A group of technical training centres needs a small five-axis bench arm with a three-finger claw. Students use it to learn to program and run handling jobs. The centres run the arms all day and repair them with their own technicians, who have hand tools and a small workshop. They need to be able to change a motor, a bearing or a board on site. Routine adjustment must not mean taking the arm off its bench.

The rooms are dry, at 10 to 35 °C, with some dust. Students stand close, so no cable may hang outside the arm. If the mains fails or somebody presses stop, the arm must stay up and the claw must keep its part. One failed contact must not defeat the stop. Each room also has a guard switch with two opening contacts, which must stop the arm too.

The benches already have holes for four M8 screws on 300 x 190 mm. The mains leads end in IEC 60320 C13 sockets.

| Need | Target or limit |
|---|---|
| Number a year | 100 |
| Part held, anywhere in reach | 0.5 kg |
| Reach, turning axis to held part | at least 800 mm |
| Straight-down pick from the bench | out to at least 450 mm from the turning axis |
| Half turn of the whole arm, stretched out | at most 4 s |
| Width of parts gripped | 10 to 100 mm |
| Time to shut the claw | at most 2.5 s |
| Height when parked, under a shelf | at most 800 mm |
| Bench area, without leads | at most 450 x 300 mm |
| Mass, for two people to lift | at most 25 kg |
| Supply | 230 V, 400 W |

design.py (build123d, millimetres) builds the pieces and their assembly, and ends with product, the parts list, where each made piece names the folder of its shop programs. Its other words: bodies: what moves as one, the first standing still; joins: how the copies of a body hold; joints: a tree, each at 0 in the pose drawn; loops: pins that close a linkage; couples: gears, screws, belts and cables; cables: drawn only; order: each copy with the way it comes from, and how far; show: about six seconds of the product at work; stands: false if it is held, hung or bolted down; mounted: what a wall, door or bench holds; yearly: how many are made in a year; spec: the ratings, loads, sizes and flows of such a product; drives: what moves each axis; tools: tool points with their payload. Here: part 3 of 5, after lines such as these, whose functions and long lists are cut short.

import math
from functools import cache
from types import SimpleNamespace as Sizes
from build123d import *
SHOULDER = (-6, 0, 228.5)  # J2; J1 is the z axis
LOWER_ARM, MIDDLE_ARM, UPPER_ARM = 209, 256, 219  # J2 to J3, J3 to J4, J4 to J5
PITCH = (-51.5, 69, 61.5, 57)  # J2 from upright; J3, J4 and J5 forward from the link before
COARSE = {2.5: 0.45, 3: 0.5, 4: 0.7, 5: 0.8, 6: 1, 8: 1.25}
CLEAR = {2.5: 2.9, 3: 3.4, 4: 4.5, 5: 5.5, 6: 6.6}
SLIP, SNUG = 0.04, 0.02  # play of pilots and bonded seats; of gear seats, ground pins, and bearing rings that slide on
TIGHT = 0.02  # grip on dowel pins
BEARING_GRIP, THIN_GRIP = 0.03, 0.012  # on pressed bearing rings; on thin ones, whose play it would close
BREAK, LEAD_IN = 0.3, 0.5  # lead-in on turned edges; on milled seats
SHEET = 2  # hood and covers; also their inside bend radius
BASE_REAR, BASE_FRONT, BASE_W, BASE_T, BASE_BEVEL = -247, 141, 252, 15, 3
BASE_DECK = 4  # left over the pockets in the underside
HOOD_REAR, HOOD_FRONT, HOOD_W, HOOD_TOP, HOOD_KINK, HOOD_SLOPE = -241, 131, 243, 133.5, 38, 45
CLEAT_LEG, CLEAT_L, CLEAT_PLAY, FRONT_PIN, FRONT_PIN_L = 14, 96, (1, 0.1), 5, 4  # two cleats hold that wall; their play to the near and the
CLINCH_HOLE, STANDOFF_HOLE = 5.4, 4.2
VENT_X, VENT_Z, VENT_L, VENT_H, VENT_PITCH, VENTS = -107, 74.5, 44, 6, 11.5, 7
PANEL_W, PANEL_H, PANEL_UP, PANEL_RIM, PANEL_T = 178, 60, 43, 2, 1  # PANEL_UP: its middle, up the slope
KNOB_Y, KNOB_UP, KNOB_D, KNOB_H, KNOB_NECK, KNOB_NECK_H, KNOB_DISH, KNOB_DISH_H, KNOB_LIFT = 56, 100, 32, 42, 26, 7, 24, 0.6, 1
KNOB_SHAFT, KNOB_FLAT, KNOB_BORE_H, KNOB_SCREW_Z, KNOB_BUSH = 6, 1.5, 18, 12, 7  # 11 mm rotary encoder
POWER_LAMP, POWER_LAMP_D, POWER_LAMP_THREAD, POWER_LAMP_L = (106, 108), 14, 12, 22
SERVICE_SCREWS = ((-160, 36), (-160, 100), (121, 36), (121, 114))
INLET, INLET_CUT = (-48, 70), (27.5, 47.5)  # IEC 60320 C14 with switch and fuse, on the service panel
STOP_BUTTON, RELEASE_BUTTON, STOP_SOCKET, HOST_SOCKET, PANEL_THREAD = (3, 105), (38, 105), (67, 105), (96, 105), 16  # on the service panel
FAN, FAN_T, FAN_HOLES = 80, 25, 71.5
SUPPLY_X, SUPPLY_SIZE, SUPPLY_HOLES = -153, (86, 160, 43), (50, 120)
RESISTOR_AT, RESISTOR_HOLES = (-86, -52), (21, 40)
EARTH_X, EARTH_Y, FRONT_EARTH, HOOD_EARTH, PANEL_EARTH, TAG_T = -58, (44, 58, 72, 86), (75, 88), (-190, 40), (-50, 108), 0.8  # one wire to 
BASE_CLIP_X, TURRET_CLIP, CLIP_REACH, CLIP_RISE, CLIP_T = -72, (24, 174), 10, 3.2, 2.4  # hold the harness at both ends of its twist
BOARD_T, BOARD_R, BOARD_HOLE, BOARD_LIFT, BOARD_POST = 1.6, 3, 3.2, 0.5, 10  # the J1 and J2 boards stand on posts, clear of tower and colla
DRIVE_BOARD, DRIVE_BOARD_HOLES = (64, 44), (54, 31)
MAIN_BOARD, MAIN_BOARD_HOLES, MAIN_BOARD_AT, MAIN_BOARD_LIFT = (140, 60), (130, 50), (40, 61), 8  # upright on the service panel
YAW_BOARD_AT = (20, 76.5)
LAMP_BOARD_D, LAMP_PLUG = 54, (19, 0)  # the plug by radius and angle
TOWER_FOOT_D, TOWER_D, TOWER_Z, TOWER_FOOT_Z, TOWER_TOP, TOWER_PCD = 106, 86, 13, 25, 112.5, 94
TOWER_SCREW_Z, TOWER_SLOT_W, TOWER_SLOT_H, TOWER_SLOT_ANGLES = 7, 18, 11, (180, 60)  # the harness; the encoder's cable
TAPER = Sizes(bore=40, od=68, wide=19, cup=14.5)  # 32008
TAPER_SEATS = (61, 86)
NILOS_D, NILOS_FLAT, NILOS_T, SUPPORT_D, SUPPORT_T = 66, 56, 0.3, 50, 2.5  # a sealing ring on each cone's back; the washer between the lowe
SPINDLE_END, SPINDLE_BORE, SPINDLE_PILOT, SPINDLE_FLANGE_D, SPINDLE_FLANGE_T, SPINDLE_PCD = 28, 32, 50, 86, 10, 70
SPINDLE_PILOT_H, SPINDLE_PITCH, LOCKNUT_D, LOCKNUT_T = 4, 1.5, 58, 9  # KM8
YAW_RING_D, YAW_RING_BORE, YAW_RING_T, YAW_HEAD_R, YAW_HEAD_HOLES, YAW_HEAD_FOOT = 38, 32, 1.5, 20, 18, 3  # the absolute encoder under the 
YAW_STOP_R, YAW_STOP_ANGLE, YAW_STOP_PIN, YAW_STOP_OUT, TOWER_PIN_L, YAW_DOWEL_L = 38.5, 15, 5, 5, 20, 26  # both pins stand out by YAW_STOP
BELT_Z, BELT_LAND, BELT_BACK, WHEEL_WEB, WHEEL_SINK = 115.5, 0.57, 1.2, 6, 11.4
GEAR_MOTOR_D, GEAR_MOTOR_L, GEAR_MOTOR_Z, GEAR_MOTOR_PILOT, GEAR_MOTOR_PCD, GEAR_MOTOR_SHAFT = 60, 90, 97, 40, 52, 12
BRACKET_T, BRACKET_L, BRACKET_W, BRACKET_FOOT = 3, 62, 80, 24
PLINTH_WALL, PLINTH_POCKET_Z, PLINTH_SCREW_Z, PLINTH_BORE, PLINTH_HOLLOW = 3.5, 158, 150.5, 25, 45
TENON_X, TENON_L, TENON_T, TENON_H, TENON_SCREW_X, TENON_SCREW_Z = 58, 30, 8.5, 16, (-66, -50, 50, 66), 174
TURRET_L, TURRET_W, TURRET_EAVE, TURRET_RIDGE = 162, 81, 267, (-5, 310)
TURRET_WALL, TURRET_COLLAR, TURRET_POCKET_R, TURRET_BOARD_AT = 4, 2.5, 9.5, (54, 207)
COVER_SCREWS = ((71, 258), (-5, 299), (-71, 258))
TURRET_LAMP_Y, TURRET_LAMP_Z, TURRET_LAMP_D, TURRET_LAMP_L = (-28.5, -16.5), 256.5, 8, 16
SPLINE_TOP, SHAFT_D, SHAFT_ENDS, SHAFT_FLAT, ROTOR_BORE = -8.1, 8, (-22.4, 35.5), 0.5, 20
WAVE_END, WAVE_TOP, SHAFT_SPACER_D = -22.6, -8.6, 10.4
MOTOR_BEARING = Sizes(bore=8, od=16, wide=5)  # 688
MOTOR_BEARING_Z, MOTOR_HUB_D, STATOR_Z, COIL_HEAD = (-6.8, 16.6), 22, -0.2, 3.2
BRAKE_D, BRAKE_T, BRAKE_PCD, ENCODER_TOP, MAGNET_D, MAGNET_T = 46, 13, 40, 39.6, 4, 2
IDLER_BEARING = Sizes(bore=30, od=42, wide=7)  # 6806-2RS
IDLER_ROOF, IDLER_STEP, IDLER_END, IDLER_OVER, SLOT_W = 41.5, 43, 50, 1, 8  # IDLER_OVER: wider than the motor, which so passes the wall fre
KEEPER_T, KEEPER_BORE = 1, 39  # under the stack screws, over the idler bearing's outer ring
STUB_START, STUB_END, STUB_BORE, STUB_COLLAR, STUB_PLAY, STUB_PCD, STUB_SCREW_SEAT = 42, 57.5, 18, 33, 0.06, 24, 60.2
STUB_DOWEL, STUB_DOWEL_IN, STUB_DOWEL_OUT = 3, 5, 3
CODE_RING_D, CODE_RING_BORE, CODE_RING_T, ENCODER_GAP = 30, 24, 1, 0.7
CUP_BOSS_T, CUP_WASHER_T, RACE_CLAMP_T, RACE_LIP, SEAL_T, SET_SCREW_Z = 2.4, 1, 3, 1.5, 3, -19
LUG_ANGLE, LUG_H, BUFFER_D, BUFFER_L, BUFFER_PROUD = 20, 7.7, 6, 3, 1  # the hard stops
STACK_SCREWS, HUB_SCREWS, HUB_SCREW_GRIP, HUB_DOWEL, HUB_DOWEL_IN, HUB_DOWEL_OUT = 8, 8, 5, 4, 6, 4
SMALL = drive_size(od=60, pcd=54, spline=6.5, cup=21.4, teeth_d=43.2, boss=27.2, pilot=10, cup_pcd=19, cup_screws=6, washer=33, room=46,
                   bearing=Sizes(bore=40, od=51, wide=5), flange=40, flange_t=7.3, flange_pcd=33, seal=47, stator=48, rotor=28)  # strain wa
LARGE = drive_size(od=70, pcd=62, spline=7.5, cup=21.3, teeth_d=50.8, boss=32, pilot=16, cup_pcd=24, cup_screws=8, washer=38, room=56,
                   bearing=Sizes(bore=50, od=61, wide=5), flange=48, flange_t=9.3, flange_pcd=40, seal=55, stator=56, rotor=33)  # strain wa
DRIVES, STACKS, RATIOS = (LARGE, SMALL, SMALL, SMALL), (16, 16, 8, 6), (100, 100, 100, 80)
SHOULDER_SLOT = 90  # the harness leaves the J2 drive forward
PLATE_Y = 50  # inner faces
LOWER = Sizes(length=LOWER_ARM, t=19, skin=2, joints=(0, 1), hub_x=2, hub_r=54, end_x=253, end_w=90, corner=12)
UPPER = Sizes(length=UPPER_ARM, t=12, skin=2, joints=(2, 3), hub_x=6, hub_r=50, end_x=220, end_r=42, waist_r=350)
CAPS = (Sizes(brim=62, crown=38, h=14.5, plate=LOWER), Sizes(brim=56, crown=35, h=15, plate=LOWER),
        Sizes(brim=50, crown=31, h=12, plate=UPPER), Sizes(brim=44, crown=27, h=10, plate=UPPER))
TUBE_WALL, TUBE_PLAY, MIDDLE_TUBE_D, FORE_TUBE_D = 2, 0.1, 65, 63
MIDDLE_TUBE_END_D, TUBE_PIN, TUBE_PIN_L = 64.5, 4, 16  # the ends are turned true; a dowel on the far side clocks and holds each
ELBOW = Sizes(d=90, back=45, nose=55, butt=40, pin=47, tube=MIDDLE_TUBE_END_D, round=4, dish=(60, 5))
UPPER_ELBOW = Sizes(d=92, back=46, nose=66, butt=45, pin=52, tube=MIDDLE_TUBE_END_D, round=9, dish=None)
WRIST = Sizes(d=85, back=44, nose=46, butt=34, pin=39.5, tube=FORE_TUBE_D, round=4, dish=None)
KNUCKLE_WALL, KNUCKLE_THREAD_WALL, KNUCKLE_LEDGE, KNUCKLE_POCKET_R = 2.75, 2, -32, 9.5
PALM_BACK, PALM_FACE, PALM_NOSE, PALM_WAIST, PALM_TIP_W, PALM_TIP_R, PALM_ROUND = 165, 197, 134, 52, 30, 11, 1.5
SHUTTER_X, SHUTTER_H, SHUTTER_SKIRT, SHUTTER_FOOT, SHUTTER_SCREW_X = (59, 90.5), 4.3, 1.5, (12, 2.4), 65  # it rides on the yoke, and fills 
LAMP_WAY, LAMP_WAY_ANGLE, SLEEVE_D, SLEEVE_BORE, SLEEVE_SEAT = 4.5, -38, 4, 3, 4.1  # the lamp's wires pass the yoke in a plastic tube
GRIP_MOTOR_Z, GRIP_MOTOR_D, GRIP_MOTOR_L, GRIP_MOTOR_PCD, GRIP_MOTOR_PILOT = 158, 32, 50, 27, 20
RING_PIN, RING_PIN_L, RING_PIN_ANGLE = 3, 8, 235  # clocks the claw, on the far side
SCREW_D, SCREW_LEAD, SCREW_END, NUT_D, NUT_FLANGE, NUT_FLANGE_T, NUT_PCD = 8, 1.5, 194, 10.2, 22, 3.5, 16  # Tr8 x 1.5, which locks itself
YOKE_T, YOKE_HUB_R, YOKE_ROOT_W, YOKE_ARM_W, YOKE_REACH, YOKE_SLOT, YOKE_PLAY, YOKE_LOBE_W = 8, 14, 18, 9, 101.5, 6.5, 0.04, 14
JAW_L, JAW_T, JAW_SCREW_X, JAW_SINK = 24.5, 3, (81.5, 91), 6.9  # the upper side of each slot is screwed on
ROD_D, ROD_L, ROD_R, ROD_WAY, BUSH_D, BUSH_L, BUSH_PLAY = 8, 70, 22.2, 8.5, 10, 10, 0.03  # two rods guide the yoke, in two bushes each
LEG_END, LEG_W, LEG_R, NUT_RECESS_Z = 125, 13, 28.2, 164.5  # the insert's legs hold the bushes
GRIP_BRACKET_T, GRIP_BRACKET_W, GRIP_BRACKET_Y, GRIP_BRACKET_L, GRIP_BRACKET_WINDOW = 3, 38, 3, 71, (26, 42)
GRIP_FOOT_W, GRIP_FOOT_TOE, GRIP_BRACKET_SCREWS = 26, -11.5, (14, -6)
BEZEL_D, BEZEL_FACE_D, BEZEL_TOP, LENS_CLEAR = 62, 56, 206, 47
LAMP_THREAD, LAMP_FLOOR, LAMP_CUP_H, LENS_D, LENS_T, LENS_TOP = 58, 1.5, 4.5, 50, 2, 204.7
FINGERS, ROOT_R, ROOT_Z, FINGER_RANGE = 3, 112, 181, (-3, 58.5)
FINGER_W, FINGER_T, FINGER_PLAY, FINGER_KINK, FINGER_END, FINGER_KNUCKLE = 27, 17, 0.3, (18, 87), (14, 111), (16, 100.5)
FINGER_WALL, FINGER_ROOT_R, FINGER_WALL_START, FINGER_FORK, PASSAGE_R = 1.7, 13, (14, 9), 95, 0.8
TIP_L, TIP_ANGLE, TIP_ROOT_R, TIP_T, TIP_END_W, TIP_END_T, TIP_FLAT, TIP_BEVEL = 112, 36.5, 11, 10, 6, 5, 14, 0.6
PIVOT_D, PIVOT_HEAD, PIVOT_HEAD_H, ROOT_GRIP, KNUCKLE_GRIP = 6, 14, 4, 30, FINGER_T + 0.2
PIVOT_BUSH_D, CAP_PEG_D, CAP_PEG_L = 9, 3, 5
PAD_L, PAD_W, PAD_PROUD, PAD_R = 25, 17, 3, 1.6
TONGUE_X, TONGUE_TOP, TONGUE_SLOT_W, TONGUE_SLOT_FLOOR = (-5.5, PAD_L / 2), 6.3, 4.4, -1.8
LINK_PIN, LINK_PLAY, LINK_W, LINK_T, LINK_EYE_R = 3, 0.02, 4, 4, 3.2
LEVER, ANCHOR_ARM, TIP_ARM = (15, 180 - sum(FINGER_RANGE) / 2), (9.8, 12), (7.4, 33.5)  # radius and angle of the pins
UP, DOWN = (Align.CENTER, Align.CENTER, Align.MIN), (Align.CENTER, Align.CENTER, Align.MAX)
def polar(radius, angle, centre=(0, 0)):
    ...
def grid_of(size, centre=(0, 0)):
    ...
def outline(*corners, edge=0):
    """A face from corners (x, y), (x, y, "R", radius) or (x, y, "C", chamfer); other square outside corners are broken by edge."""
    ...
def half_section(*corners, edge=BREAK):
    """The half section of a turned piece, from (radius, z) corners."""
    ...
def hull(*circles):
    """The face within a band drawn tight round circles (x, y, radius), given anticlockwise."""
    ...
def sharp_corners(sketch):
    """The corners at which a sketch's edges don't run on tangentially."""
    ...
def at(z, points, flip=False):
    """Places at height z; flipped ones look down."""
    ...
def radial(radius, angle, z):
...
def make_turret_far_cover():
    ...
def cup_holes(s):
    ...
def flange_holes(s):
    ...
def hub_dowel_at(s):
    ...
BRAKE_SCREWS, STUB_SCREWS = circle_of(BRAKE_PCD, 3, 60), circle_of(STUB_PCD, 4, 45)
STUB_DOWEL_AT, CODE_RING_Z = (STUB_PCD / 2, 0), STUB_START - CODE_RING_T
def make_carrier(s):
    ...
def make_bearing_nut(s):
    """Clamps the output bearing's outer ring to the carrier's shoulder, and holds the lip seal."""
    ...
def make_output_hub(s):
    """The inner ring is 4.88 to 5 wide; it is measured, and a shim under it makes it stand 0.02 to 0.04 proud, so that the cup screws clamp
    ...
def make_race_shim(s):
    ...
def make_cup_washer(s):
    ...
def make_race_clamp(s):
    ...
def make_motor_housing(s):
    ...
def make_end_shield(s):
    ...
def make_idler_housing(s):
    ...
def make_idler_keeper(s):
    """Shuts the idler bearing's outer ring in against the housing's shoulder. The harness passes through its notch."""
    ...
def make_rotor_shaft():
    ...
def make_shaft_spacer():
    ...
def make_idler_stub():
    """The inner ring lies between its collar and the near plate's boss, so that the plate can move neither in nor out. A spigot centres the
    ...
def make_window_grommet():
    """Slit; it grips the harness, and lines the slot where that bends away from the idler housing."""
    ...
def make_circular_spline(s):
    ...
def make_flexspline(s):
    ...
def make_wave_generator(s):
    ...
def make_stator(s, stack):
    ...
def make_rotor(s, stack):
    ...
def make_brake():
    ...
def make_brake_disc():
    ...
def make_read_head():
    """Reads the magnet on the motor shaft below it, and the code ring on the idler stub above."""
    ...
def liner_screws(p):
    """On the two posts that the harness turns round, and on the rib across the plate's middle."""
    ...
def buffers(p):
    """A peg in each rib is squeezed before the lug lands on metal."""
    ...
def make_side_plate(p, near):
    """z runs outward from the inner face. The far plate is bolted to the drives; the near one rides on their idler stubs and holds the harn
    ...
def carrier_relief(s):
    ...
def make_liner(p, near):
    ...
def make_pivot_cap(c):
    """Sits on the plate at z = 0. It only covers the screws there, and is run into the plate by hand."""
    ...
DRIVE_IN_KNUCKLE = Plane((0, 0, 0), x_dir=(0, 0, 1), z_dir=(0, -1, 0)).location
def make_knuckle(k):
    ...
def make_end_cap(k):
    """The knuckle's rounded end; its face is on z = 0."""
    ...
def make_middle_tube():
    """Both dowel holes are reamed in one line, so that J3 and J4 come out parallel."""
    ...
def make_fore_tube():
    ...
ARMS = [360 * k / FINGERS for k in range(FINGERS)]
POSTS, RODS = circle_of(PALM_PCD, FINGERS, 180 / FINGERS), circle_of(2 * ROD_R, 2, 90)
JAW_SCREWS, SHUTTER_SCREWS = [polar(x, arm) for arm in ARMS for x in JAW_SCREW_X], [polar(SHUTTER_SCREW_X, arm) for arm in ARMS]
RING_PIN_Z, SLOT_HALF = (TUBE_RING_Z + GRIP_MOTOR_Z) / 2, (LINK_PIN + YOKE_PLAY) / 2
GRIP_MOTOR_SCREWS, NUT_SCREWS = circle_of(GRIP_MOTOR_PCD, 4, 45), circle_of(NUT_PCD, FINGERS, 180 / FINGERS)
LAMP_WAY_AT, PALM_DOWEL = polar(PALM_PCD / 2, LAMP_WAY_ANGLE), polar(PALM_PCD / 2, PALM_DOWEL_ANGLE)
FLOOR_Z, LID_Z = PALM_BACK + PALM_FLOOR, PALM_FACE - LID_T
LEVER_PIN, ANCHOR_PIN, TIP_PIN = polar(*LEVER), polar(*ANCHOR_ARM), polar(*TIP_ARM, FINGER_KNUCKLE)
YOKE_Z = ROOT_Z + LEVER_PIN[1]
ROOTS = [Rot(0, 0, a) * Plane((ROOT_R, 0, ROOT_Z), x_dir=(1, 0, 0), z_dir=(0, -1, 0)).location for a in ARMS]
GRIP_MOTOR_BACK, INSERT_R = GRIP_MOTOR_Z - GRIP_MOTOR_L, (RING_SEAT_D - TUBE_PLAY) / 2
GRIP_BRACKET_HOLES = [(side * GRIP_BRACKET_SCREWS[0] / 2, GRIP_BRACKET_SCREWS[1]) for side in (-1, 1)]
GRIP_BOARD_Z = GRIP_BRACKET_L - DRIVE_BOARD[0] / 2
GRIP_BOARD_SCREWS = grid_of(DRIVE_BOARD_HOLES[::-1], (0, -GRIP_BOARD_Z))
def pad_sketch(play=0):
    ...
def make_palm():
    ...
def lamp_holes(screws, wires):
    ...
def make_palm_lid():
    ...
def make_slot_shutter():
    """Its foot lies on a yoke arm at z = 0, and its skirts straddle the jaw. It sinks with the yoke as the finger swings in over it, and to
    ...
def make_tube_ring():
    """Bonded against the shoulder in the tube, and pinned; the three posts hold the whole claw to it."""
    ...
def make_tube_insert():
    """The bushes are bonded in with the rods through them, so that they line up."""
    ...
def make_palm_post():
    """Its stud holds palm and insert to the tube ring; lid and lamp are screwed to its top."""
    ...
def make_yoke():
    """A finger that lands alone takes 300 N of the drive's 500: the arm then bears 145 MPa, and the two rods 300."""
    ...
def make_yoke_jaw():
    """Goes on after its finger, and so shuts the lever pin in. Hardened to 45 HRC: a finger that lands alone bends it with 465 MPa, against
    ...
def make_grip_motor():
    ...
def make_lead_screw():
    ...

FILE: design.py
def make_lead_nut():
    bore = SCREW_D / 2 + 0.05
    with BuildPart() as nut:
        revolve(half_section((bore, -NUT_FLANGE_T), (NUT_FLANGE / 2, -NUT_FLANGE_T), (NUT_FLANGE / 2, 0), (NUT_D / 2, 0), (NUT_D / 2, YOKE_T), (bore, YOKE_T)), Axis.Z)
        with Locations(*NUT_SCREWS):
            drilled(3, NUT_FLANGE_T)
    return nut.part


def grip_bracket_leg():
    with BuildSketch() as leg:
        RectangleRounded(GRIP_BRACKET_W, DRIVE_BOARD[0], 2)
        RectangleRounded(*GRIP_BRACKET_WINDOW, 3, mode=Mode.SUBTRACT)
    return leg.sketch


def make_grip_bracket():
    """Its foot lies on the grip motor's back at z = 0; the drive board lies inside its leg."""
    t, y, toe = GRIP_BRACKET_T, GRIP_BRACKET_Y, GRIP_FOOT_TOE
    with BuildPart() as bracket:
        extrude(Plane.YZ * outline((toe, 0), (y + t, 0, "R", 2 * t), (y + t, -4 * t), (y, -4 * t), (y, -t, "R", t), (toe, -t)), GRIP_FOOT_W / 2, both=True)
        extrude(Plane.XZ.offset(-y) * Pos(0, -GRIP_BOARD_Z) * grip_bracket_leg(), t, dir=(0, 1, 0))
        with Locations(*GRIP_BRACKET_HOLES):
            drilled(CLEAR[3], t)
        with Locations(*across(y + t, GRIP_BOARD_SCREWS, 1)):
            drilled(3, t)
    return bracket.part


def make_lamp_cup():
    r = LAMP_THREAD / 2
    with BuildPart() as cup:
        revolve(half_section((0, 0), (r, 0), (r, LAMP_CUP_H), (r - 1.8, LAMP_CUP_H), (r - 1.8, LAMP_FLOOR), (0, LAMP_FLOOR)), Axis.Z)
        for d, points in ((CLEAR[3], POSTS), (LAMP_WAY, [LAMP_WAY_AT])):
            with Locations(*at(LAMP_FLOOR, points)):
                drilled(d, LAMP_FLOOR)
    return cup.part


def make_lamp_board():
    with BuildPart() as lamp:
        with BuildSketch():
            Circle(LAMP_BOARD_D / 2)
            lamp_holes(BOARD_HOLE, SLEEVE_BORE)
        extrude(amount=BOARD_T)
    return lamp.part


def make_bezel():
    h, lens_top, seat = BEZEL_TOP - PALM_FACE, LENS_TOP - PALM_FACE, LENS_D / 2 + 0.1
    with BuildPart() as bezel:
        revolve(half_section((LAMP_THREAD / 2, 0), (BEZEL_D / 2, 0), (BEZEL_D / 2, h - 3, "R", 1.5), (BEZEL_FACE_D / 2, h, "R", 1.5), (LENS_CLEAR / 2, h), (LENS_CLEAR / 2, lens_top),
                             (seat, lens_top), (seat, lens_top - LENS_T - 0.2), (LAMP_THREAD / 2, lens_top - LENS_T - 0.2)), Axis.Z)
    return bezel.part


def make_lens():
    with BuildPart() as lens:
        Cylinder(LENS_D / 2, LENS_T, align=UP)
    return lens.part


# ================================================================ fingers
PASSAGE = TIP_T + 0.4
FINGER_LEAN = math.degrees(math.atan2(*FINGER_KINK))
LINK_L = math.dist(ANCHOR_PIN, TIP_PIN)
LINK_ANGLE = math.degrees(math.atan2(TIP_PIN[1] - ANCHOR_PIN[1], TIP_PIN[0] - ANCHOR_PIN[0]))


def finger_edge(offset):
    """Root, kink and end of the line that lies so far outward of the finger's middle."""
    bent = math.degrees(math.atan2(FINGER_END[0] - FINGER_KINK[0], FINGER_END[1] - FINGER_KINK[1]))
    mitre = offset / math.cos(math.radians(FINGER_LEAN - bent) / 2)
    return polar(offset, -FINGER_LEAN), polar(mitre, -(FINGER_LEAN + bent) / 2, FINGER_KINK), polar(offset, -bent, FINGER_END)


def finger_body():
    outer, inner, up = finger_edge(FINGER_W / 2), finger_edge(-FINGER_W / 2), 90 - FINGER_LEAN
    with BuildPart() as finger:
        with BuildSketch():
            add(outline(polar(FINGER_ROOT_R, -FINGER_LEAN), polar(4, up, outer[0]), (*outer[1], "R", 20), (*outer[2], "R", 1.2), (*inner[2], "R", 1.2), (*inner[1], "R", 20),
                        polar(4, up, inner[0]), polar(-FINGER_ROOT_R, -FINGER_LEAN)))
            Circle(FINGER_ROOT_R)
            add(hull((0, 0, FINGER_ROOT_R - 4), (*LEVER_PIN, LINK_PIN + 0.5)))
        extrude(amount=FINGER_T / 2, both=True)
        chamfer(finger.edges().group_by(Axis.Z)[0] + finger.edges().group_by(Axis.Z)[-1], 0.8)
    return finger.part


def finger_forks():
    """The lines across the finger at which its walls begin and end. The tip swings through the outer fork"""
    (start_in, start_out), up = FINGER_WALL_START, 90 - FINGER_LEAN
    root = [polar(start, up, polar(aside, -FINGER_LEAN)) for start, aside in ((start_out, FINGER_W), (start_out, 0), (start_in, 0), (start_in, -FINGER_W))]
    return root, [(FINGER_KNUCKLE[0] + side * FINGER_W, FINGER_FORK) for side in (-1, 1)]


def finger_passage():
    """The link's passage, with round corners."""
    with BuildPart() as passage:
        extrude(outline(*finger_edge(FINGER_W / 2 - FINGER_WALL), *reversed(finger_edge(FINGER_WALL - FINGER_W / 2))), PASSAGE / 2, both=True)
        fillet(passage.edges().group_by(Axis.Z)[0] + passage.edges().group_by(Axis.Z)[-1], PASSAGE_R)
    return passage.part


FINGER_HOLES = ((PIVOT_BUSH_D, [(0, 0), FINGER_KNUCKLE]), (LINK_PIN - TIGHT, [LEVER_PIN]), (LINK_PIN + 0.5, [ANCHOR_PIN]))


def make_finger():
    """A hollow investment casting. When it lands alone near the end of the stroke, the link pulls on its eyes with 1280 N: under 50 MPa, against a yield of 180."""
    with BuildPart() as finger:
        add(finger_body())
        add(finger_passage(), mode=Mode.SUBTRACT)
        for fork, y in zip(finger_forks(), (-FINGER_W, FINGER_FORK + FINGER_W)):
            extrude(outline(*fork, (fork[-1][0], y), (fork[0][0], y)), PASSAGE / 2, both=True, mode=Mode.SUBTRACT)
        for d, points in FINGER_HOLES:
            with Locations(*at(FINGER_T / 2, points)):
                drilled(d, FINGER_T)
    return finger.part


def make_finger_bush():
    """Each pair is reamed in line once it is in."""
    return ring(PIVOT_BUSH_D + BEARING_GRIP, PIVOT_D + SNUG, PASSAGE / 2, FINGER_T / 2, 0.2)


TIP_LINK_PIN = polar(TIP_ARM[0], TIP_ARM[1] - 90 - TIP_ANGLE)
TIP_SLOT_X = PIVOT_D / 2 + 2  # the link's eye swings in a slot that reaches so far


def tip_outline():
    """x runs from the knuckle pin to the point."""
    return hull((0, 0, TIP_ROOT_R), (TIP_L - 1, 1 - TIP_END_W / 2, 1), (TIP_L - 1, TIP_END_W / 2 - 1, 1))


def make_fingertip():
    with BuildPart() as tip:
        extrude(tip_outline(), TIP_T / 2, both=True)
        for side in (-1, 1):
            extrude(Plane.XZ * outline((TIP_FLAT, side * TIP_T / 2), (TIP_L, side * TIP_END_T / 2), (TIP_L, side * TIP_T / 2)), TIP_ROOT_R, both=True, mode=Mode.SUBTRACT)
        cheeks = tip.faces().filter_by(lambda face: abs(face.normal_at().Z) > 0.9)
        chamfer([edge for edge in cheeks.edges() if abs(edge.center().X - TIP_FLAT) > 0.1], TIP_BEVEL)
        with Locations((TIP_SLOT_X, 0)):
            Box(2 * TIP_ROOT_R, 3 * TIP_ROOT_R, LINK_T + 0.2, align=(Align.MAX, Align.CENTER, Align.CENTER), mode=Mode.SUBTRACT)
        for d, points in ((PIVOT_D - TIGHT, [(0, 0)]), (LINK_PIN - TIGHT, [TIP_LINK_PIN])):
            with Locations(*at(TIP_T / 2, points)):
                drilled(d, TIP_T)
    return tip.part


def link_sketch():
    with BuildSketch() as link:
        Rectangle(LINK_L, LINK_W, align=(Align.MIN, Align.CENTER))
        with Locations((0, 0), (LINK_L, 0)):
            Circle(LINK_EYE_R)
        fillet(sharp_corners(link.sketch), 3)
    return link.face()


def make_tip_link():
    """Straightens the tip by 84 degrees while the finger swings 61.5, short of dead centre; the tips then meet. Less friction, they press with 30 to 50 N each."""
    with BuildPart() as link:
        extrude(link_sketch(), LINK_T / 2, both=True)
        with Locations(*at(LINK_T / 2, [(0, 0), (LINK_L, 0)])):
            drilled(LINK_PIN + LINK_PLAY, LINK_T)
    return link.part


def tongue_sketch():
    return outline(*grid_of((TONGUE_X[1] - TONGUE_X[0], TIP_T), (sum(TONGUE_X) / 2, 0)))


def make_link_anchor():
    """The pad on the palm's back, with the tongue that holds the link's fixed end. It is tight on the root pin, and bonded in its window."""
    back, floor = PALM_BACK - PAD_PROUD - ROOT_Z, FLOOR_Z - ROOT_Z
    with BuildPart() as anchor:
        extrude(Plane.XZ.offset(-back) * pad_sketch(), floor - back, dir=(0, 1, 0))
        chamfer(anchor.edges().group_by(Axis.Y)[0], LEAD_IN)
        extrude(Plane.XZ.offset(-floor) * tongue_sketch(), TONGUE_TOP - floor, dir=(0, 1, 0))
        with Locations((0, TONGUE_SLOT_FLOOR)):
            Box(2 * PAD_L, PAD_L, TONGUE_SLOT_W, align=(Align.CENTER, Align.MIN, Align.CENTER), mode=Mode.SUBTRACT)
        for d, points in ((PIVOT_D - TIGHT, [(0, 0)]), (LINK_PIN - TIGHT, [ANCHOR_PIN])):
            with Locations(*at(TIP_T / 2, points)):
                drilled(d, TIP_T)
    return anchor.part


def pivot_head():
    """Smooth: pin and cap are pressed in, and bear no axial load."""
    r, h = PIVOT_HEAD / 2, PIVOT_HEAD_H
    return [(r, 0), (r, h / 2, "R", 1.2), (0.65 * r, h / 2 + 0.4), (0.55 * r, h, "R", 1), (0, h)]


def make_pivot_pin(grip):
    r = PIVOT_D / 2
    with BuildPart() as pin:
        revolve(half_section((0, -grip), (r, -grip, "C", LEAD_IN), (r, 0), *pivot_head(), edge=0.2), Axis.Z)
        with Locations(Pos(0, 0, -grip) * Rot(180, 0, 0)):
            drilled(CAP_PEG_D, CAP_PEG_L + 1)
    return pin.part


def make_pin_cap():
    r = (CAP_PEG_D + BEARING_GRIP) / 2
    with BuildPart() as cap:
        revolve(half_section((0, -CAP_PEG_L), (r, -CAP_PEG_L, "C", BREAK), (r, 0), *pivot_head(), edge=0.2), Axis.Z)
    return cap.part


# ================================================================ where everything stands
HERE = Location()
LINKS = [Pos(*SHOULDER) * Rot(0, PITCH[0], 0)]  # z runs along each link from its first joint
for length, pitch in zip((LOWER_ARM, MIDDLE_ARM, UPPER_ARM), PITCH[1:]):
    LINKS.append(LINKS[-1] * Pos(0, 0, length) * Rot(0, pitch, 0))
KNUCKLES = [LINKS[1], LINKS[1] * Pos(0, 0, MIDDLE_ARM) * Rot(0, 180, 0), LINKS[3]]
JOINTS = [k * DRIVE_IN_KNUCKLE for k in (Pos(*SHOULDER) * Rot(0, SHOULDER_SLOT, 0), *KNUCKLES)]
SMALLS, SIZED = JOINTS[1:], list(zip(JOINTS, DRIVES))
NEAR_PLATES, FAR_PLATES = ([link * Plane((0, side * PLATE_Y, 0), x_dir=(0, 0, 1), z_dir=(0, side, 0)).location for link in LINKS[::2]] for side in (-1, 1))
OUTPUTS = [plate * Pos(x, 0, -PLATE_Y) * Rot(180, 0, 0) for plate, p in zip(FAR_PLATES, (LOWER, UPPER)) for x in (0, p.length)]  # drive frames that turn with the plates
STUBS = [plate * Pos(x, 0, -PLATE_Y) * Rot(0, 0, 180 * (x > 0)) for plate, p in zip(NEAR_PLATES, (LOWER, UPPER)) for x in (0, p.length)]
TURNING = list(zip(OUTPUTS, DRIVES))
CAP_PLACES = [[stub * Rot(flip, 0, 0) * Pos(0, 0, PLATE_Y + c.plate.t) for flip in (0, 180)] for stub, c in zip(STUBS, CAPS)]
PALM = LINKS[3] * Rot(0, 0, 180)
HANDS = [PALM * root for root in ROOTS]
TIPS = [hand * Pos(*FINGER_KNUCKLE) * Rot(0, 0, 90 + TIP_ANGLE) for hand in HANDS]
GRIP_DRIVE = PALM * Rot(0, 0, -90)
GRIP_BACK = GRIP_DRIVE * Pos(0, 0, GRIP_MOTOR_BACK)
YOKE_ARMS = [PALM * Rot(0, 0, arm) * Pos(0, 0, YOKE_Z + SLOT_HALF) for arm in ARMS]
KNOB_PLACES = [SLOPE * Pos(x, y) for x, y in KNOBS]
BOARDS = [Pos(*YAW_BOARD_AT, BASE_T), across(TURRET_WEB[0], [TURRET_BOARD_AT])[0] * Rot(0, 0, -90), *[k * Pos(0, 0, KNUCKLE_LEDGE) * Rot(0, 180, 0) for k in KNUCKLES],
          GRIP_BACK * across(GRIP_BRACKET_Y, [(0, -GRIP_BOARD_Z)])[0] * Rot(0, 0, 90)]  # the faces under the drive boards: J1 to J5, and grip
BOARD_SCREWS = [[b * Pos(*hole) for hole in grid_of(DRIVE_BOARD_HOLES)[:count]] for b, count in zip(BOARDS, (4, 4, 2, 2, 2, 4))]
BOARD_LIFTS = (BOARD_POST, BOARD_POST, *[BOARD_LIFT] * 4)
TUBE_PINS = [place * radial(k.d / 2 - 0.3, 90, k.pin) for place, k in zip(KNUCKLES, (ELBOW, UPPER_ELBOW, WRIST))]
RING_PIN_PLACE = PALM * radial(FORE_TUBE_D / 2 - 0.2, RING_PIN_ANGLE, RING_PIN_Z)
YAW_HEAD = Rot(0, 0, TOWER_SLOT_ANGLES[1]) * Pos(YAW_HEAD_R, 0, TOWER_Z)
INNER = Rot(180, 0, 0)
CONTROLLER = across(HOOD_W / 2 - MAIN_BOARD_LIFT, [MAIN_BOARD_AT])[0]
CLEATS = [Pos(HOOD_FRONT - SHEET, side * (HOOD_W / 2 - SHEET - play), CLEAT_Z) * Rot(90 - 90 * side, 0, 0) for side, play in zip((-1, 1), CLEAT_PLAY)]
EARTH_STUDS = [on_side(1, *HOOD_EARTH) * INNER, on_panel(*PANEL_EARTH) * INNER, on_side(1, CLEAT_X, CLEAT_Z, SHEET + CLEAT_PLAY[1]) * INNER * Rot(0, 0, -90)]
CLIPS = [Pos(BASE_CLIP_X, 0, BASE_T) * Rot(0, 0, -90), across(TURRET_WEB[0], [TURRET_CLIP])[0] * Rot(0, 0, 90)]

if __name__ == "__main__":
    screw, dowel = cache(make_screw), cache(make_dowel)
    bearing_688 = [ring(10.6, MOTOR_BEARING.bore, 0, MOTOR_BEARING.wide, 0), ring(MOTOR_BEARING.od, 11, 0, MOTOR_BEARING.wide)]
    cup, cone, clinch_nut, standoff, knob, encoder_body, encoder_shaft = make_taper_ring(True), make_taper_ring(False), make_clinch_nut(), ring(STANDOFF_HOLE, 3, 0, SHEET + MAIN_BOARD_LIFT, 0), make_knob(), make_encoder_body(), make_encoder_shaft()
    encoder_nut, panel_nut, lock_nut, turret_lamp = make_nut(KNOB_BUSH, 10, 2), make_nut(PANEL_THREAD, 19, 3), make_lock_nut(), make_lamp(TURRET_LAMP_D, 6, 5, TURRET_LAMP_L)
    stud, tag, clip, shaft_spacer, end_washer = Cylinder(2, 10, align=UP), make_earth_tag(), make_cable_clip(), make_shaft_spacer(), ring(12, 4.3, 0, 1, 0)
    washer, spacer, drive_board = ring(10, 5.3, 0, 1, 0), ring(7, 3.2, 0, BOARD_LIFT, 0), make_drive_board()
    board_post, tooth_washer, buffer = ring(6, 3.2, 0, BOARD_POST, 0), ring(8, 4.3, 0, TAG_T, 0), Cylinder(BUFFER_D / 2, BUFFER_L, align=UP)
    carrier, hub, cup_washer, motor_housing, shield, idler = (make(SMALL) for make in (make_carrier, make_output_hub, make_cup_washer, make_motor_housing, make_end_shield, make_idler_housing))
    bearing_nut, race_clamp, shim, keeper = (make(SMALL) for make in (make_bearing_nut, make_race_clamp, make_race_shim, make_idler_keeper))
    cleat, front_pin, nilos_ring = make_front_cleat(), Cylinder(FRONT_PIN / 2, FRONT_PIN_L, align=DOWN), make_nilos_ring()
    spline, flexspline, wave = (make(SMALL) for make in (make_circular_spline, make_flexspline, make_wave_generator))
    outer_race, inner_race, idler_outer, idler_inner = (make_race(b, outer) for b in (SMALL.bearing, IDLER_BEARING) for outer in (True, False))
    seal, shaft, stub, brake, disc, read_head = ring(SMALL.seal, SMALL.flange, -SEAL_T, 0), make_rotor_shaft(), make_idler_stub(), make_brake(), make_brake_disc(), make_read_head()
    magnet, code_ring, caps = Cylinder(MAGNET_D / 2, MAGNET_T, align=UP), ring(CODE_RING_D, CODE_RING_BORE, CODE_RING_Z, STUB_START, 0), [make_pivot_cap(c) for c in CAPS]
    post, bush, finger, tip, tip_link, anchor = make_palm_post(), make_wrapped_bush(), make_finger(), make_fingertip(), make_tip_link(), make_link_anchor()
    root_pin, knuckle_pin, pin_cap, shutter = make_pivot_pin(ROOT_GRIP), make_pivot_pin(KNUCKLE_GRIP), make_pin_cap(), make_slot_shutter()
    jaw, finger_bush = make_yoke_jaw(), make_finger_bush()
    grommet, tapers = make_window_grommet(), [Pos(0, 0, TAPER_SEATS[0]) * INNER, Pos(0, 0, TAPER_SEATS[1])]

    assembly = Compound(children=[
        HERE * make_base_plate(),  # Base plate-1
        HERE * make_hood(),  # Hood-1
        HERE * make_near_wall(),  # Near wall-1
        HERE * make_far_wall(),  # Far wall-1
        Plane.YZ.offset(HOOD_FRONT - SHEET).location * Pos(0, (BASE_T + HOOD_TOP - SHEET) / 2) * make_front_wall(),  # Front wall-1
        *[p * cleat for p in CLEATS],  # Front cleat
        *[on_side(-1, *p, SHEET) * front_pin for p in FRONT_FIXINGS],  # Front pin
        *[p * clinch_nut for p in at(BASE_T + SHEET, HOOD_SCREWS) + across(HOOD_W / 2 - SHEET, SERVICE_SCREWS[:2]) + across(HOOD_W / 2 - 2 * SHEET - CLEAT_PLAY[1], FRONT_FIXINGS)],  # Clinch nut
        Plane.XZ.offset(-HOOD_W / 2 - SHEET).location * make_service_panel(),  # Service panel-1
        *[on_panel(*p) * screw(4, 10, "button") for p in SERVICE_SCREWS],  # Service screw
        *[p * screw(4, 20, "countersunk") for p in at(0.1, HOOD_SCREWS, flip=True)],  # Hood screw
        SLOPE * Pos(0, PANEL_UP) * make_panel_frame(),  # Panel frame-1
        SLOPE * Pos(0, PANEL_UP) * make_display(),  # Touch display-1
        *[p * Pos(0, 0, KNOB_LIFT) * knob for p in KNOB_PLACES],  # Knob
        *[p * radial(KNOB_FLAT + 12, 90, KNOB_LIFT + KNOB_SCREW_Z) * screw(4, 12, "set") for p in KNOB_PLACES],  # Knob screw
        *[p * Pos(0, 0, -SHEET) * encoder_body for p in KNOB_PLACES],  # Knob encoder
        *[p * Pos(0, 0, -SHEET) * encoder_shaft for p in KNOB_PLACES],  # Knob encoder shaft
        *[p * encoder_nut for p in KNOB_PLACES],  # Encoder nut
        on_side(-1, *POWER_LAMP) * make_lamp(POWER_LAMP_D, POWER_LAMP_THREAD, 12, POWER_LAMP_L),  # Power lamp-1
        on_side(-1, *POWER_LAMP, SHEET) * INNER * make_nut(POWER_LAMP_THREAD, 15, 2.5),  # Lamp nut-1
        on_panel(*INLET) * make_inlet(),  # Mains inlet-1
        on_panel(*STOP_BUTTON) * make_stop_button(),  # Stop button-1
        on_panel(*RELEASE_BUTTON) * make_release_button(),  # Brake release button-1
        on_panel(*STOP_SOCKET, SHEET) * make_panel_socket(4),  # Stop socket-1
        on_panel(*HOST_SOCKET, SHEET) * make_panel_socket(3),  # Host socket-1
        *[p * panel_nut for p in (*[on_panel(*b, SHEET) * INNER for b in (STOP_BUTTON, RELEASE_BUTTON)], on_panel(*STOP_SOCKET), on_panel(*HOST_SOCKET))],  # Panel nut
        on_panel(VENT_X, VENT_Z, SHEET) * make_fan(),  # Fan-1
        *[on_panel(*p) * screw(4, 35, "button") for p in FAN_SCREWS],  # Fan screw
        *[on_panel(*p, SHEET + FAN_T) * INNER * lock_nut for p in FAN_SCREWS],  # Fan nut

        Pos(SUPPLY_X, 0, BASE_T) * make_supply(),  # Power supply-1
        *[p * screw(3, 8) for p in at(BASE_T - BASE_DECK, SUPPLY_SCREWS, flip=True)],  # Supply screw
        Pos(*RESISTOR_AT, BASE_T) * make_resistor(),  # Braking resistor-1
        *[p * screw(3, 8) for p in at(BASE_T + 2.5, RESISTOR_SCREWS)],  # Resistor screw
        *[p * tag for p in (*[p * Rot(0, 0, 180) for p in at(BASE_T, EARTH_SCREWS[:-1])], Pos(*FRONT_EARTH, BASE_T), *[s * Pos(0, 0, SHEET) for s in EARTH_STUDS])],  # Earth tag
        *[p * stud for p in EARTH_STUDS],  # Earth stud
        *[p * Pos(0, 0, SHEET + TAG_T) * lock_nut for p in EARTH_STUDS],  # Earth nut
        *[p * tooth_washer for p in at(BASE_T + TAG_T, EARTH_SCREWS)],  # Earth washer
        *[p * screw(4, 10) for p in at(BASE_T + 2 * TAG_T, EARTH_SCREWS)],  # Earth screw
        *[p * standoff for p in across(HOOD_W / 2 + SHEET, MAIN_BOARD_POSTS)],  # Standoff
        CONTROLLER * make_controller_board(),  # Controller board-1
        *[CONTROLLER * p * screw(3, 6, "button") for p in at(BOARD_T, grid_of(MAIN_BOARD_HOLES))],  # Controller screw
        *[p * clip for p in CLIPS],  # Harness clip
        *[p * Pos(CLIP_REACH, 0, CLIP_T) * screw(4, 8, "button") for p in CLIPS],  # Clip screw
        *[b * Pos(0, 0, lift) * drive_board for b, lift in zip(BOARDS, BOARD_LIFTS)],  # Drive board
        *[p * board_post for holes in BOARD_SCREWS[:2] for p in holes],  # Board post
        *[p * Pos(0, 0, BOARD_POST + BOARD_T) * screw(3, 16, "button") for holes in BOARD_SCREWS[:2] for p in holes],  # Board post screw
        *[p * spacer for holes in BOARD_SCREWS[2:] for p in holes],  # Board spacer
        *[p * Pos(0, 0, BOARD_LIFT + BOARD_T) * screw(3, 6, "button") for holes in BOARD_SCREWS[2:] for p in holes],  # Board screw

        HERE * make_tower(),  # Tower-1
        *[p * screw(6, 16) for p in at(TOWER_SCREW_Z, TOWER_SCREWS, flip=True)],  # Tower screw
        Pos(*TOWER_PIN, TOWER_TOP + YAW_STOP_OUT - TOWER_PIN_L) * dowel(YAW_STOP_PIN, TOWER_PIN_L),  # Tower stop pin-1
        *[p * cup for p in tapers],  # Yaw bearing cup
        *[p * cone for p in tapers],  # Yaw bearing cone
        HERE * make_spindle(),  # Spindle-1
        *[p * nilos_ring for p in tapers],  # Yaw sealing ring
        HERE * ring(SUPPORT_D, TAPER.bore, LOCKNUT_TOP, LOCKNUT_TOP + SUPPORT_T, 0),  # Support washer-1
        Pos(0, 0, LOCKNUT_TOP - LOCKNUT_T) * make_locknut(),  # Locknut-1
        HERE * ring(YAW_RING_D, YAW_RING_BORE, SPINDLE_END - YAW_RING_T, SPINDLE_END, 0),  # Yaw code ring-1
        YAW_HEAD * make_yaw_head(),  # Yaw read head-1
        *[p * screw(3, 8, "button") for p in at(TOWER_Z + YAW_HEAD_FOOT, YAW_HEAD_SCREWS)],  # Read head screw
        Pos(*YAW_DOWEL, WEB_Z - YAW_STOP_OUT) * dowel(YAW_STOP_PIN, YAW_DOWEL_L),  # Yaw stop dowel-1
        HERE * make_wheel(),  # Yaw wheel-1
        *[p * screw(5, 12, "countersunk") for p in at(WEB_Z + 0.1, WHEEL_SCREWS, flip=True)],  # Wheel screw
        HERE * make_belt(),  # Yaw belt-1
        Pos(PINION_X, 0) * make_pinion(),  # Yaw pinion-1
        Pos(PINION_X, 0) * radial(GEAR_MOTOR_SHAFT / 2 + 5, PINION_SCREW_ANGLE, BELT_Z) * screw(4, 5, "set"),  # Pinion screw-1
        Pos(PINION_X, 0, GEAR_MOTOR_Z) * KEY_SEAT.location * make_key(),  # Pinion key-1
        Pos(PINION_X, 0, GEAR_MOTOR_Z) * make_gear_motor(),  # Yaw motor-1
        Pos(PINION_X, 0, GEAR_MOTOR_Z) * make_gear_motor_shaft(),  # Yaw motor shaft-1
        *[Pos(PINION_X, 0) * p * screw(4, 10) for p in at(GEAR_MOTOR_Z + BRACKET_T, GEAR_MOTOR_SCREWS)],  # Yaw motor screw
        Pos(PINION_X, 0, BASE_T) * make_motor_bracket(),  # Motor bracket-1
        *[p * washer for p in at(BASE_T + BRACKET_T, BRACKET_SCREWS)],  # Bracket washer
        *[p * screw(5, 16) for p in at(BASE_T + BRACKET_T + 1, BRACKET_SCREWS)],  # Bracket screw

        HERE * make_plinth(),  # Plinth-1
        *[p * screw(6, 25) for p in at(PLINTH_SCREW_Z, PLINTH_SCREWS)],  # Plinth screw
        HERE * make_turret(),  # Turret-1
        *[p * screw(5, 16) for p in across(TURRET_WEB[1] + TENON_T, TURRET_SCREWS, 1)],  # Turret screw
        Plane.XZ.offset(TURRET_HALF).location * make_turret_cover(),  # Turret cover-1
        Plane.XZ.offset(TURRET_HALF).location * make_turret_cover(rear=True),  # Turret rear cover-1
        Plane.XZ.offset(-TURRET_W / 2).location * make_turret_far_cover(),  # Turret far cover-1
        *[p * screw(4, 6, "button") for side in (-1, 1) for p in across(side * TURRET_W / 2, COVER_SCREWS, side)],  # Cover screw
        *[Pos(TURRET_L / 2, y, TURRET_LAMP_Z) * Rot(0, 90, 0) * turret_lamp for y in TURRET_LAMP_Y],  # Status lamp

        JOINTS[0] * make_carrier(LARGE),  # Shoulder bearing carrier-1
        OUTPUTS[0] * make_output_hub(LARGE),  # Shoulder output hub-1
        JOINTS[0] * make_bearing_nut(LARGE),  # Shoulder bearing nut-1
        OUTPUTS[0] * Pos(0, 0, LARGE.race_top) * make_race_clamp(LARGE),  # Shoulder race clamp-1
        OUTPUTS[0] * Pos(0, 0, LARGE.cup_face + CUP_BOSS_T) * make_cup_washer(LARGE),  # Shoulder cup washer-1
        JOINTS[0] * make_motor_housing(LARGE),  # Shoulder motor housing-1
        JOINTS[0] * make_end_shield(LARGE),  # Shoulder end shield-1
        JOINTS[0] * make_idler_housing(LARGE),  # Shoulder idler housing-1
        JOINTS[0] * Pos(0, 0, IDLER_END) * make_idler_keeper(LARGE),  # Shoulder idler keeper-1
        OUTPUTS[0] * make_race_shim(LARGE),  # Shoulder race shim-1
        JOINTS[0] * make_circular_spline(LARGE),  # Shoulder circular spline-1
        OUTPUTS[0] * make_flexspline(LARGE),  # Shoulder flexspline-1
        JOINTS[0] * make_wave_generator(LARGE),  # Shoulder wave generator-1
        JOINTS[0] * Pos(0, 0, LARGE.race_bottom) * make_race(LARGE.bearing, True),  # Shoulder output bearing outer-1
        JOINTS[0] * Pos(0, 0, LARGE.race_bottom) * make_race(LARGE.bearing, False),  # Shoulder output bearing inner-1
        JOINTS[0] * Pos(0, 0, LARGE.seal_top) * ring(LARGE.seal, LARGE.flange, -SEAL_T, 0),  # Shoulder lip seal-1
        *[j * carrier for j in SMALLS],  # Bearing carrier
        *[j * hub for j in OUTPUTS[1:]],  # Output hub
        *[j * bearing_nut for j in SMALLS],  # Bearing nut
        *[j * Pos(0, 0, SMALL.race_top) * race_clamp for j in OUTPUTS[1:]],  # Race clamp
        *[j * Pos(0, 0, SMALL.cup_face + CUP_BOSS_T) * cup_washer for j in OUTPUTS[1:]],  # Cup washer
        *[j * motor_housing for j in SMALLS],  # Motor housing
        *[j * shield for j in SMALLS],  # End shield
        *[j * idler for j in SMALLS],  # Idler housing
        *[j * Pos(0, 0, IDLER_END) * keeper for j in SMALLS],  # Idler keeper
        *[j * shim for j in OUTPUTS[1:]],  # Race shim
        *[j * spline for j in SMALLS[:2]],  # Circular spline
        *[j * flexspline for j in OUTPUTS[1:3]],  # Flexspline
        *[j * wave for j in SMALLS[:2]],  # Wave generator
        JOINTS[3] * spline,  # Wrist circular spline-1
        OUTPUTS[3] * flexspline,  # Wrist flexspline-1
        JOINTS[3] * wave,  # Wrist wave generator-1
        *[j * Pos(0, 0, SMALL.race_bottom) * outer_race for j in SMALLS],  # Output bearing outer
        *[j * Pos(0, 0, SMALL.race_bottom) * inner_race for j in SMALLS],  # Output bearing inner
        *[j * Pos(0, 0, SMALL.seal_top) * seal for j in SMALLS],  # Lip seal
        JOINTS[0] * make_stator(LARGE, STACKS[0]),  # Shoulder stator-1
        JOINTS[0] * make_rotor(LARGE, STACKS[0]),  # Shoulder rotor-1
        JOINTS[1] * make_stator(SMALL, STACKS[1]),  # Elbow stator-1
        JOINTS[1] * make_rotor(SMALL, STACKS[1]),  # Elbow rotor-1
        JOINTS[2] * make_stator(SMALL, STACKS[2]),  # Upper elbow stator-1
        JOINTS[2] * make_rotor(SMALL, STACKS[2]),  # Upper elbow rotor-1
        JOINTS[3] * make_stator(SMALL, STACKS[3]),  # Wrist stator-1
        JOINTS[3] * make_rotor(SMALL, STACKS[3]),  # Wrist rotor-1
        *[j * shaft for j in JOINTS],  # Rotor shaft
        *[j * shaft_spacer for j in JOINTS],  # Shaft spacer
        *[j * Pos(0, 0, WAVE_END) * INNER * end_washer for j in JOINTS],  # Shaft end washer
        *[j * Pos(0, 0, WAVE_END - 1) * INNER * screw(4, 8, "button") for j in JOINTS],  # Shaft end screw
        *[j * Pos(0, 0, z) * bearing_688[0] for j in JOINTS for z in MOTOR_BEARING_Z],  # Motor bearing inner
        *[j * Pos(0, 0, z) * bearing_688[1] for j in JOINTS for z in MOTOR_BEARING_Z],  # Motor bearing outer
        *[j * radial(SHAFT_D / 2 - SHAFT_FLAT + 5, 0, SET_SCREW_Z) * screw(3, 5, "set") for j in JOINTS],  # Wave generator screw
        *[j * brake for j in JOINTS],  # Brake
        *[j * disc for j in JOINTS],  # Brake disc
        *[j * read_head for j in JOINTS],  # Encoder read head
        *[j * Pos(0, 0, SHAFT_ENDS[1] - MAGNET_T + 0.5) * magnet for j in JOINTS],  # Encoder magnet
        *[j * code_ring for j in STUBS],  # Encoder code ring
        *[j * p * screw(2.5, 20, "button") for j in JOINTS for p in at(ENCODER_TOP, BRAKE_SCREWS)],  # Brake screw
        *[j * Pos(0, 0, IDLER_STEP) * idler_outer for j in JOINTS],  # Idler bearing outer
        *[j * Pos(0, 0, IDLER_STEP) * idler_inner for j in JOINTS],  # Idler bearing inner
        *[j * stub for j in STUBS],  # Idler stub
        *[j * Pos(*STUB_DOWEL_AT, STUB_END - STUB_DOWEL_IN) * dowel(STUB_DOWEL, STUB_DOWEL_IN + STUB_DOWEL_OUT) for j in STUBS],  # Stub dowel
        *[j * p * screw(3, 8, "button") for j in STUBS for p in at(STUB_SCREW_SEAT, STUB_SCREWS)],  # Stub screw
        *[j * Pos(s.slot_r, 0, IDLER_ROOF) * grommet for j, s in SIZED],  # Window grommet
        *[j * p * screw(3, 75) for j, s in SIZED for p in at(IDLER_END + KEEPER_T, stack_holes(s))],  # Stack screw
        *[plate * Pos(*peg, carrier_relief(s)) * buffer for plate, p in zip(FAR_PLATES, (LOWER, UPPER)) for x, s, peg in buffers(p)],  # Stop buffer
        *[j * Pos(*hub_dowel_at(s), s.flange_face - HUB_DOWEL_OUT) * dowel(HUB_DOWEL, HUB_DOWEL_IN + HUB_DOWEL_OUT) for j, s in TURNING],  # Hub dowel
        *[j * p * screw(5, 14) for j, s in TURNING for p in at(s.cup_face + CUP_BOSS_T + CUP_WASHER_T, cup_holes(s))],  # Cup screw
        *[j * p * screw(4, 10) for j, s in TURNING for p in at(s.screw_seat, flange_holes(s), flip=True)],  # Hub screw

        NEAR_PLATES[0] * make_side_plate(LOWER, True),  # Lower near plate-1
        FAR_PLATES[0] * make_side_plate(LOWER, False),  # Lower far plate-1
        NEAR_PLATES[1] * make_side_plate(UPPER, True),  # Upper near plate-1
        FAR_PLATES[1] * make_side_plate(UPPER, False),  # Upper far plate-1
        NEAR_PLATES[0] * make_liner(LOWER, True),  # Lower near liner-1
        FAR_PLATES[0] * make_liner(LOWER, False),  # Lower far liner-1
        NEAR_PLATES[1] * make_liner(UPPER, True),  # Upper near liner-1
        FAR_PLATES[1] * make_liner(UPPER, False),  # Upper far liner-1
        *[plate * place * screw(2.5, 6, "button") for plate, p in zip(NEAR_PLATES, (LOWER, UPPER)) for place in at(0, liner_screws(p), flip=True)],  # Liner screw
        *[p * caps[0] for p in CAP_PLACES[0]],  # Shoulder cap
        *[p * caps[1] for p in CAP_PLACES[1]],  # Elbow cap
        *[p * caps[2] for p in CAP_PLACES[2]],  # Upper elbow cap
        *[p * caps[3] for p in CAP_PLACES[3]],  # Wrist cap
        KNUCKLES[0] * make_knuckle(ELBOW),  # Elbow knuckle-1
        KNUCKLES[1] * make_knuckle(UPPER_ELBOW),  # Upper elbow knuckle-1
        KNUCKLES[2] * make_knuckle(WRIST),  # Wrist knuckle-1
        KNUCKLES[0] * Pos(0, 0, -ELBOW.back) * make_end_cap(ELBOW),  # Elbow end cap-1
        KNUCKLES[1] * Pos(0, 0, -UPPER_ELBOW.back) * make_end_cap(UPPER_ELBOW),  # Upper elbow end cap-1
        KNUCKLES[2] * Pos(0, 0, -WRIST.back) * make_end_cap(WRIST),  # Wrist end cap-1
        LINKS[1] * make_middle_tube(),  # Middle tube-1
        LINKS[3] * make_fore_tube(),  # Fore tube-1
        *[p * INNER * dowel(TUBE_PIN, TUBE_PIN_L) for p in TUBE_PINS],  # Tube pin
        RING_PIN_PLACE * INNER * dowel(RING_PIN, RING_PIN_L),  # Ring pin-1

        PALM * make_tube_ring(),  # Tube ring-1
        PALM * make_tube_insert(),  # Tube insert-1
        PALM * Pos(*PALM_DOWEL, PALM_BACK - 10) * dowel(3, 12),  # Palm dowel-1
        GRIP_DRIVE * Pos(0, 0, GRIP_MOTOR_Z) * make_grip_motor(),  # Grip motor-1
        PALM * Pos(0, 0, GRIP_MOTOR_Z) * make_lead_screw(),  # Lead screw-1
        *[PALM * p * screw(2.5, 10) for p in at(PALM_BACK - 2, GRIP_MOTOR_SCREWS)],  # Grip motor screw
        GRIP_BACK * make_grip_bracket(),  # Grip board bracket-1
        *[GRIP_BACK * p * screw(3, 8, "button") for p in at(-GRIP_BRACKET_T, GRIP_BRACKET_HOLES, flip=True)],  # Grip bracket screw
        PALM * make_palm(),  # Palm-1
        *[PALM * p * post for p in at(FLOOR_Z, POSTS)],  # Palm post
        PALM * Pos(0, 0, YOKE_Z) * make_yoke(),  # Yoke-1
        *[p * jaw for p in YOKE_ARMS],  # Yoke jaw
        *[PALM * p * screw(3, 8, "countersunk") for p in at(YOKE_Z + SLOT_HALF + JAW_T - 0.09, JAW_SCREWS)],  # Jaw screw
        *[PALM * p * dowel(ROD_D, ROD_L) for p in at(YOKE_Z + YOKE_T / 2 - ROD_L, RODS)],  # Guide rod
        *[PALM * p * bush for z in (LEG_END, PALM_BACK - BUSH_L) for p in at(z, RODS)],  # Yoke bush
        PALM * Pos(0, 0, YOKE_Z - YOKE_T / 2) * make_lead_nut(),  # Lead nut-1
        *[PALM * p * screw(3, 12, "button") for p in at(YOKE_Z + YOKE_T / 2, NUT_SCREWS)],  # Nut screw
        PALM * Pos(0, 0, LID_Z) * make_palm_lid(),  # Palm lid-1
        *[PALM * Rot(0, 0, arm) * Pos(0, 0, YOKE_Z + YOKE_T / 2) * shutter for arm in ARMS],  # Slot shutter
        *[PALM * p * screw(3, 8, "countersunk") for p in at(YOKE_Z + YOKE_T / 2 + SHUTTER_FOOT[1] - 0.09, SHUTTER_SCREWS)],  # Shutter screw
        PALM * Pos(0, 0, PALM_FACE) * make_lamp_cup(),  # Lamp cup-1
        PALM * Pos(0, 0, PALM_FACE + LAMP_FLOOR) * make_lamp_board(),  # Lamp board-1
        PALM * Pos(*LAMP_WAY_AT) * ring(SLEEVE_D, SLEEVE_BORE, GRIP_MOTOR_Z - 1, PALM_FACE + LAMP_FLOOR - 0.1, 0),  # Lamp wire sleeve-1
        *[PALM * p * screw(3, 10, "button") for p in at(PALM_FACE + LAMP_FLOOR + BOARD_T, POSTS)],  # Lamp screw
        PALM * Pos(0, 0, PALM_FACE) * make_bezel(),  # Bezel-1
        PALM * Pos(0, 0, LENS_TOP - LENS_T) * make_lens(),  # Lens-1
        *[hand * finger for hand in HANDS],  # Finger
        *[hand * Pos(*pivot) * side * finger_bush for hand in HANDS for side in (HERE, INNER) for pivot in ((0, 0), FINGER_KNUCKLE)],  # Finger bush
        *[p * tip for p in TIPS],  # Fingertip
        *[hand * Pos(*ANCHOR_PIN) * Rot(0, 0, LINK_ANGLE) * tip_link for hand in HANDS],  # Tip link
        *[hand * anchor for hand in HANDS],  # Link anchor
        *[hand * Pos(*LEVER_PIN, -8) * dowel(LINK_PIN, 16) for hand in HANDS],  # Lever pin
        *[hand * Pos(*ANCHOR_PIN, -5) * dowel(LINK_PIN, 10) for hand in HANDS],  # Anchor pin
        *[hand * Pos(*TIP_PIN, -5) * dowel(LINK_PIN, 10) for hand in HANDS],  # Tip link pin
        *[hand * Pos(0, 0, ROOT_GRIP / 2) * root_pin for hand in HANDS],  # Root pin
        *[p * Pos(0, 0, KNUCKLE_GRIP / 2) * knuckle_pin for p in TIPS],  # Knuckle pin
        *[p * INNER * Pos(0, 0, grip / 2) * pin_cap for places, grip in ((HANDS, ROOT_GRIP), (TIPS, KNUCKLE_GRIP)) for p in places],  # Pin cap
    ])


# ================================================================ the product
AL, AL7075, AL5052 = "aluminium 6061-T6", "aluminium 7075-T6", "aluminium 5052-H32"
WHITE, GREY, DARK, BRIGHT = "#d9d7cf paint", "#a3abb3 paint", "dark grey anodised aluminium", "aluminium"
AXES = ("shoulder", "elbow", "upper elbow", "wrist")
HOUSED_IN, PLATES_OF = ("turret", "middle arm", "middle arm", "forearm"), ("lower arm", "lower arm", "upper arm", "upper arm")


def made(material, finish, *names, **more):
    return {name: {"folder": name.lower().replace(" ", "_"), "material": material, "finish": finish, **more} for name in names}


def bought(what, *names, **more):
    return {name: {"bought": what, **more} for name in names}


def unit(what, material, finish, **grams):
    return {name.replace("_", " "): {"bought": what, "material": material, "finish": finish, "grams": g} for name, g in grams.items()}


def hardened_pin(d, length, *names):
    return bought(f"hardened dowel pin {d} m6 x {length}, steel, ISO 8734", *names, material="hardened steel, 60 HRC", finish="ground steel", grams=round(0.00617 * d * d * length, 2))

def thread(d, start, end, male=False, pitch=None):
    ends = [[0, 0, e] if isinstance(e, (int, float)) else list(e) for e in (start, end)]
    return {"male": male, "d": d, "pitch": pitch or COARSE[d], "from": ends[0], "to": ends[1]}


def threads(d, points, z0, z1):
    return [thread(d, (*p, z0), (*p, z1)) for p in points]


def copies(name, count=1, first=1):
    return [f"{name}-{k}" for k in range(first, first + count)]


def one(*names):
    return [f"{name}-1" for name in names]


def point(frame, x=0, y=0, z=0):
    return [round(v, 3) for v in (frame * Pos(x, y, z)).position]


def way(frame, x=0, y=0, z=1):
    return [round(v, 6) for v in ((frame * Pos(x, y, z)).position - frame.position).normalized()]


def put(names, frame=HERE, toward=(0, 0, 1), travel=60, **more):
    """A step of the assembly: these come from that side of the frame."""
    return {"put": names if isinstance(names, list) else [names], "from": way(frame, *toward), "travel": travel, **more}


def group(name, first, *steps):
    return {"group": name, "steps": [{"put": first if isinstance(first, list) else [first]}, *steps]}


pieces = {
    **made(AL, WHITE, "Base plate", "Lower near plate", "Lower far plate", "Upper near plate", "Upper far plate", "Elbow knuckle", "Upper elbow knuckle", "Wrist knuckle",
           "Elbow end cap", "Upper elbow end cap", "Wrist end cap", "Palm", "Link anchor"),
    **made(AL5052, WHITE, "Hood", "Near wall", "Far wall", "Front wall", "Front cleat", "Service panel", "Lower near liner", "Lower far liner", "Upper near liner", "Upper far liner", "Palm lid"),
    **made(AL, GREY, "Plinth", "Turret"), **made(AL5052, GREY, "Turret cover", "Turret rear cover", "Turret far cover"),
    **made(AL, "nickel", "Knob", "Shoulder cap", "Elbow cap", "Upper elbow cap", "Wrist cap", "Bezel"),
    **made(AL, DARK, "Idler housing", "Shoulder idler housing"), **made(AL7075, DARK, "Bearing carrier", "Shoulder bearing carrier", "Bearing nut", "Shoulder bearing nut"),
    **made(AL, BRIGHT, "Tower", "Middle tube", "Fore tube", "Tube ring", "Tube insert", "Lamp cup", "Motor housing", "End shield", "Shoulder motor housing", "Shoulder end shield"),
    **made(AL7075, BRIGHT, "Output hub", "Shoulder output hub", "Race clamp", "Shoulder race clamp", "Idler stub", "Yoke", "Fingertip"),
    **made(AL5052, BRIGHT, "Panel frame", "Motor bracket", "Grip board bracket"),
    **made("steel C45", "blackened steel", "Spindle"), **made("alloy steel 42CrMo4", "blackened steel", "Yoke jaw"), **made("phosphor bronze", "bronze", "Finger bush"),
    **made("stainless steel 303", "stainless steel", "Rotor shaft", "Shaft spacer", "Palm post", "Root pin", "Knuckle pin", "Pin cap"),
    **made("stainless steel 304", "stainless steel", "Cup washer", "Shoulder cup washer", "Idler keeper", "Shoulder idler keeper", "Tip link"),
    **made("aluminium A356", WHITE, "Finger"), **made("acrylic", "white plastic", "Lens"), **made("PA12", WHITE, "Slot shutter"),
    **made("FR4", "green plastic", "Controller board", "Drive board"), **made("FR4", "white plastic", "Lamp board"),

    **bought("ISO4762 M3x8", "Resistor screw", "Supply screw"), **bought("ISO4762 M2.5x10", "Grip motor screw"), **bought("ISO4762 M3x75", "Stack screw"),
    **bought("ISO4762 M4x10", "Earth screw", "Yaw motor screw", "Hub screw"), **bought("ISO4762 M5x14", "Cup screw"),
    **bought("ISO4762 M5x16", "Bracket screw", "Turret screw"), **bought("ISO4762 M6x16", "Tower screw"), **bought("ISO4762 M6x25", "Plinth screw"),
    **bought("ISO7380 M2.5x6", "Liner screw"), **bought("ISO7380 M2.5x20", "Brake screw"), **bought("ISO7380 M3x6", "Controller screw", "Board screw"),
    **bought("ISO7380 M3x8", "Grip bracket screw", "Read head screw", "Stub screw"), **bought("ISO7380 M4x8", "Clip screw", "Shaft end screw"), **bought("ISO7380 M4x10", "Service screw"),
    **bought("ISO7380 M3x10", "Lamp screw"), **bought("ISO7380 M3x12", "Nut screw"), **bought("ISO7380 M3x16", "Board post screw"), **bought("ISO7380 M4x6", "Cover screw", finish="stainless steel"),
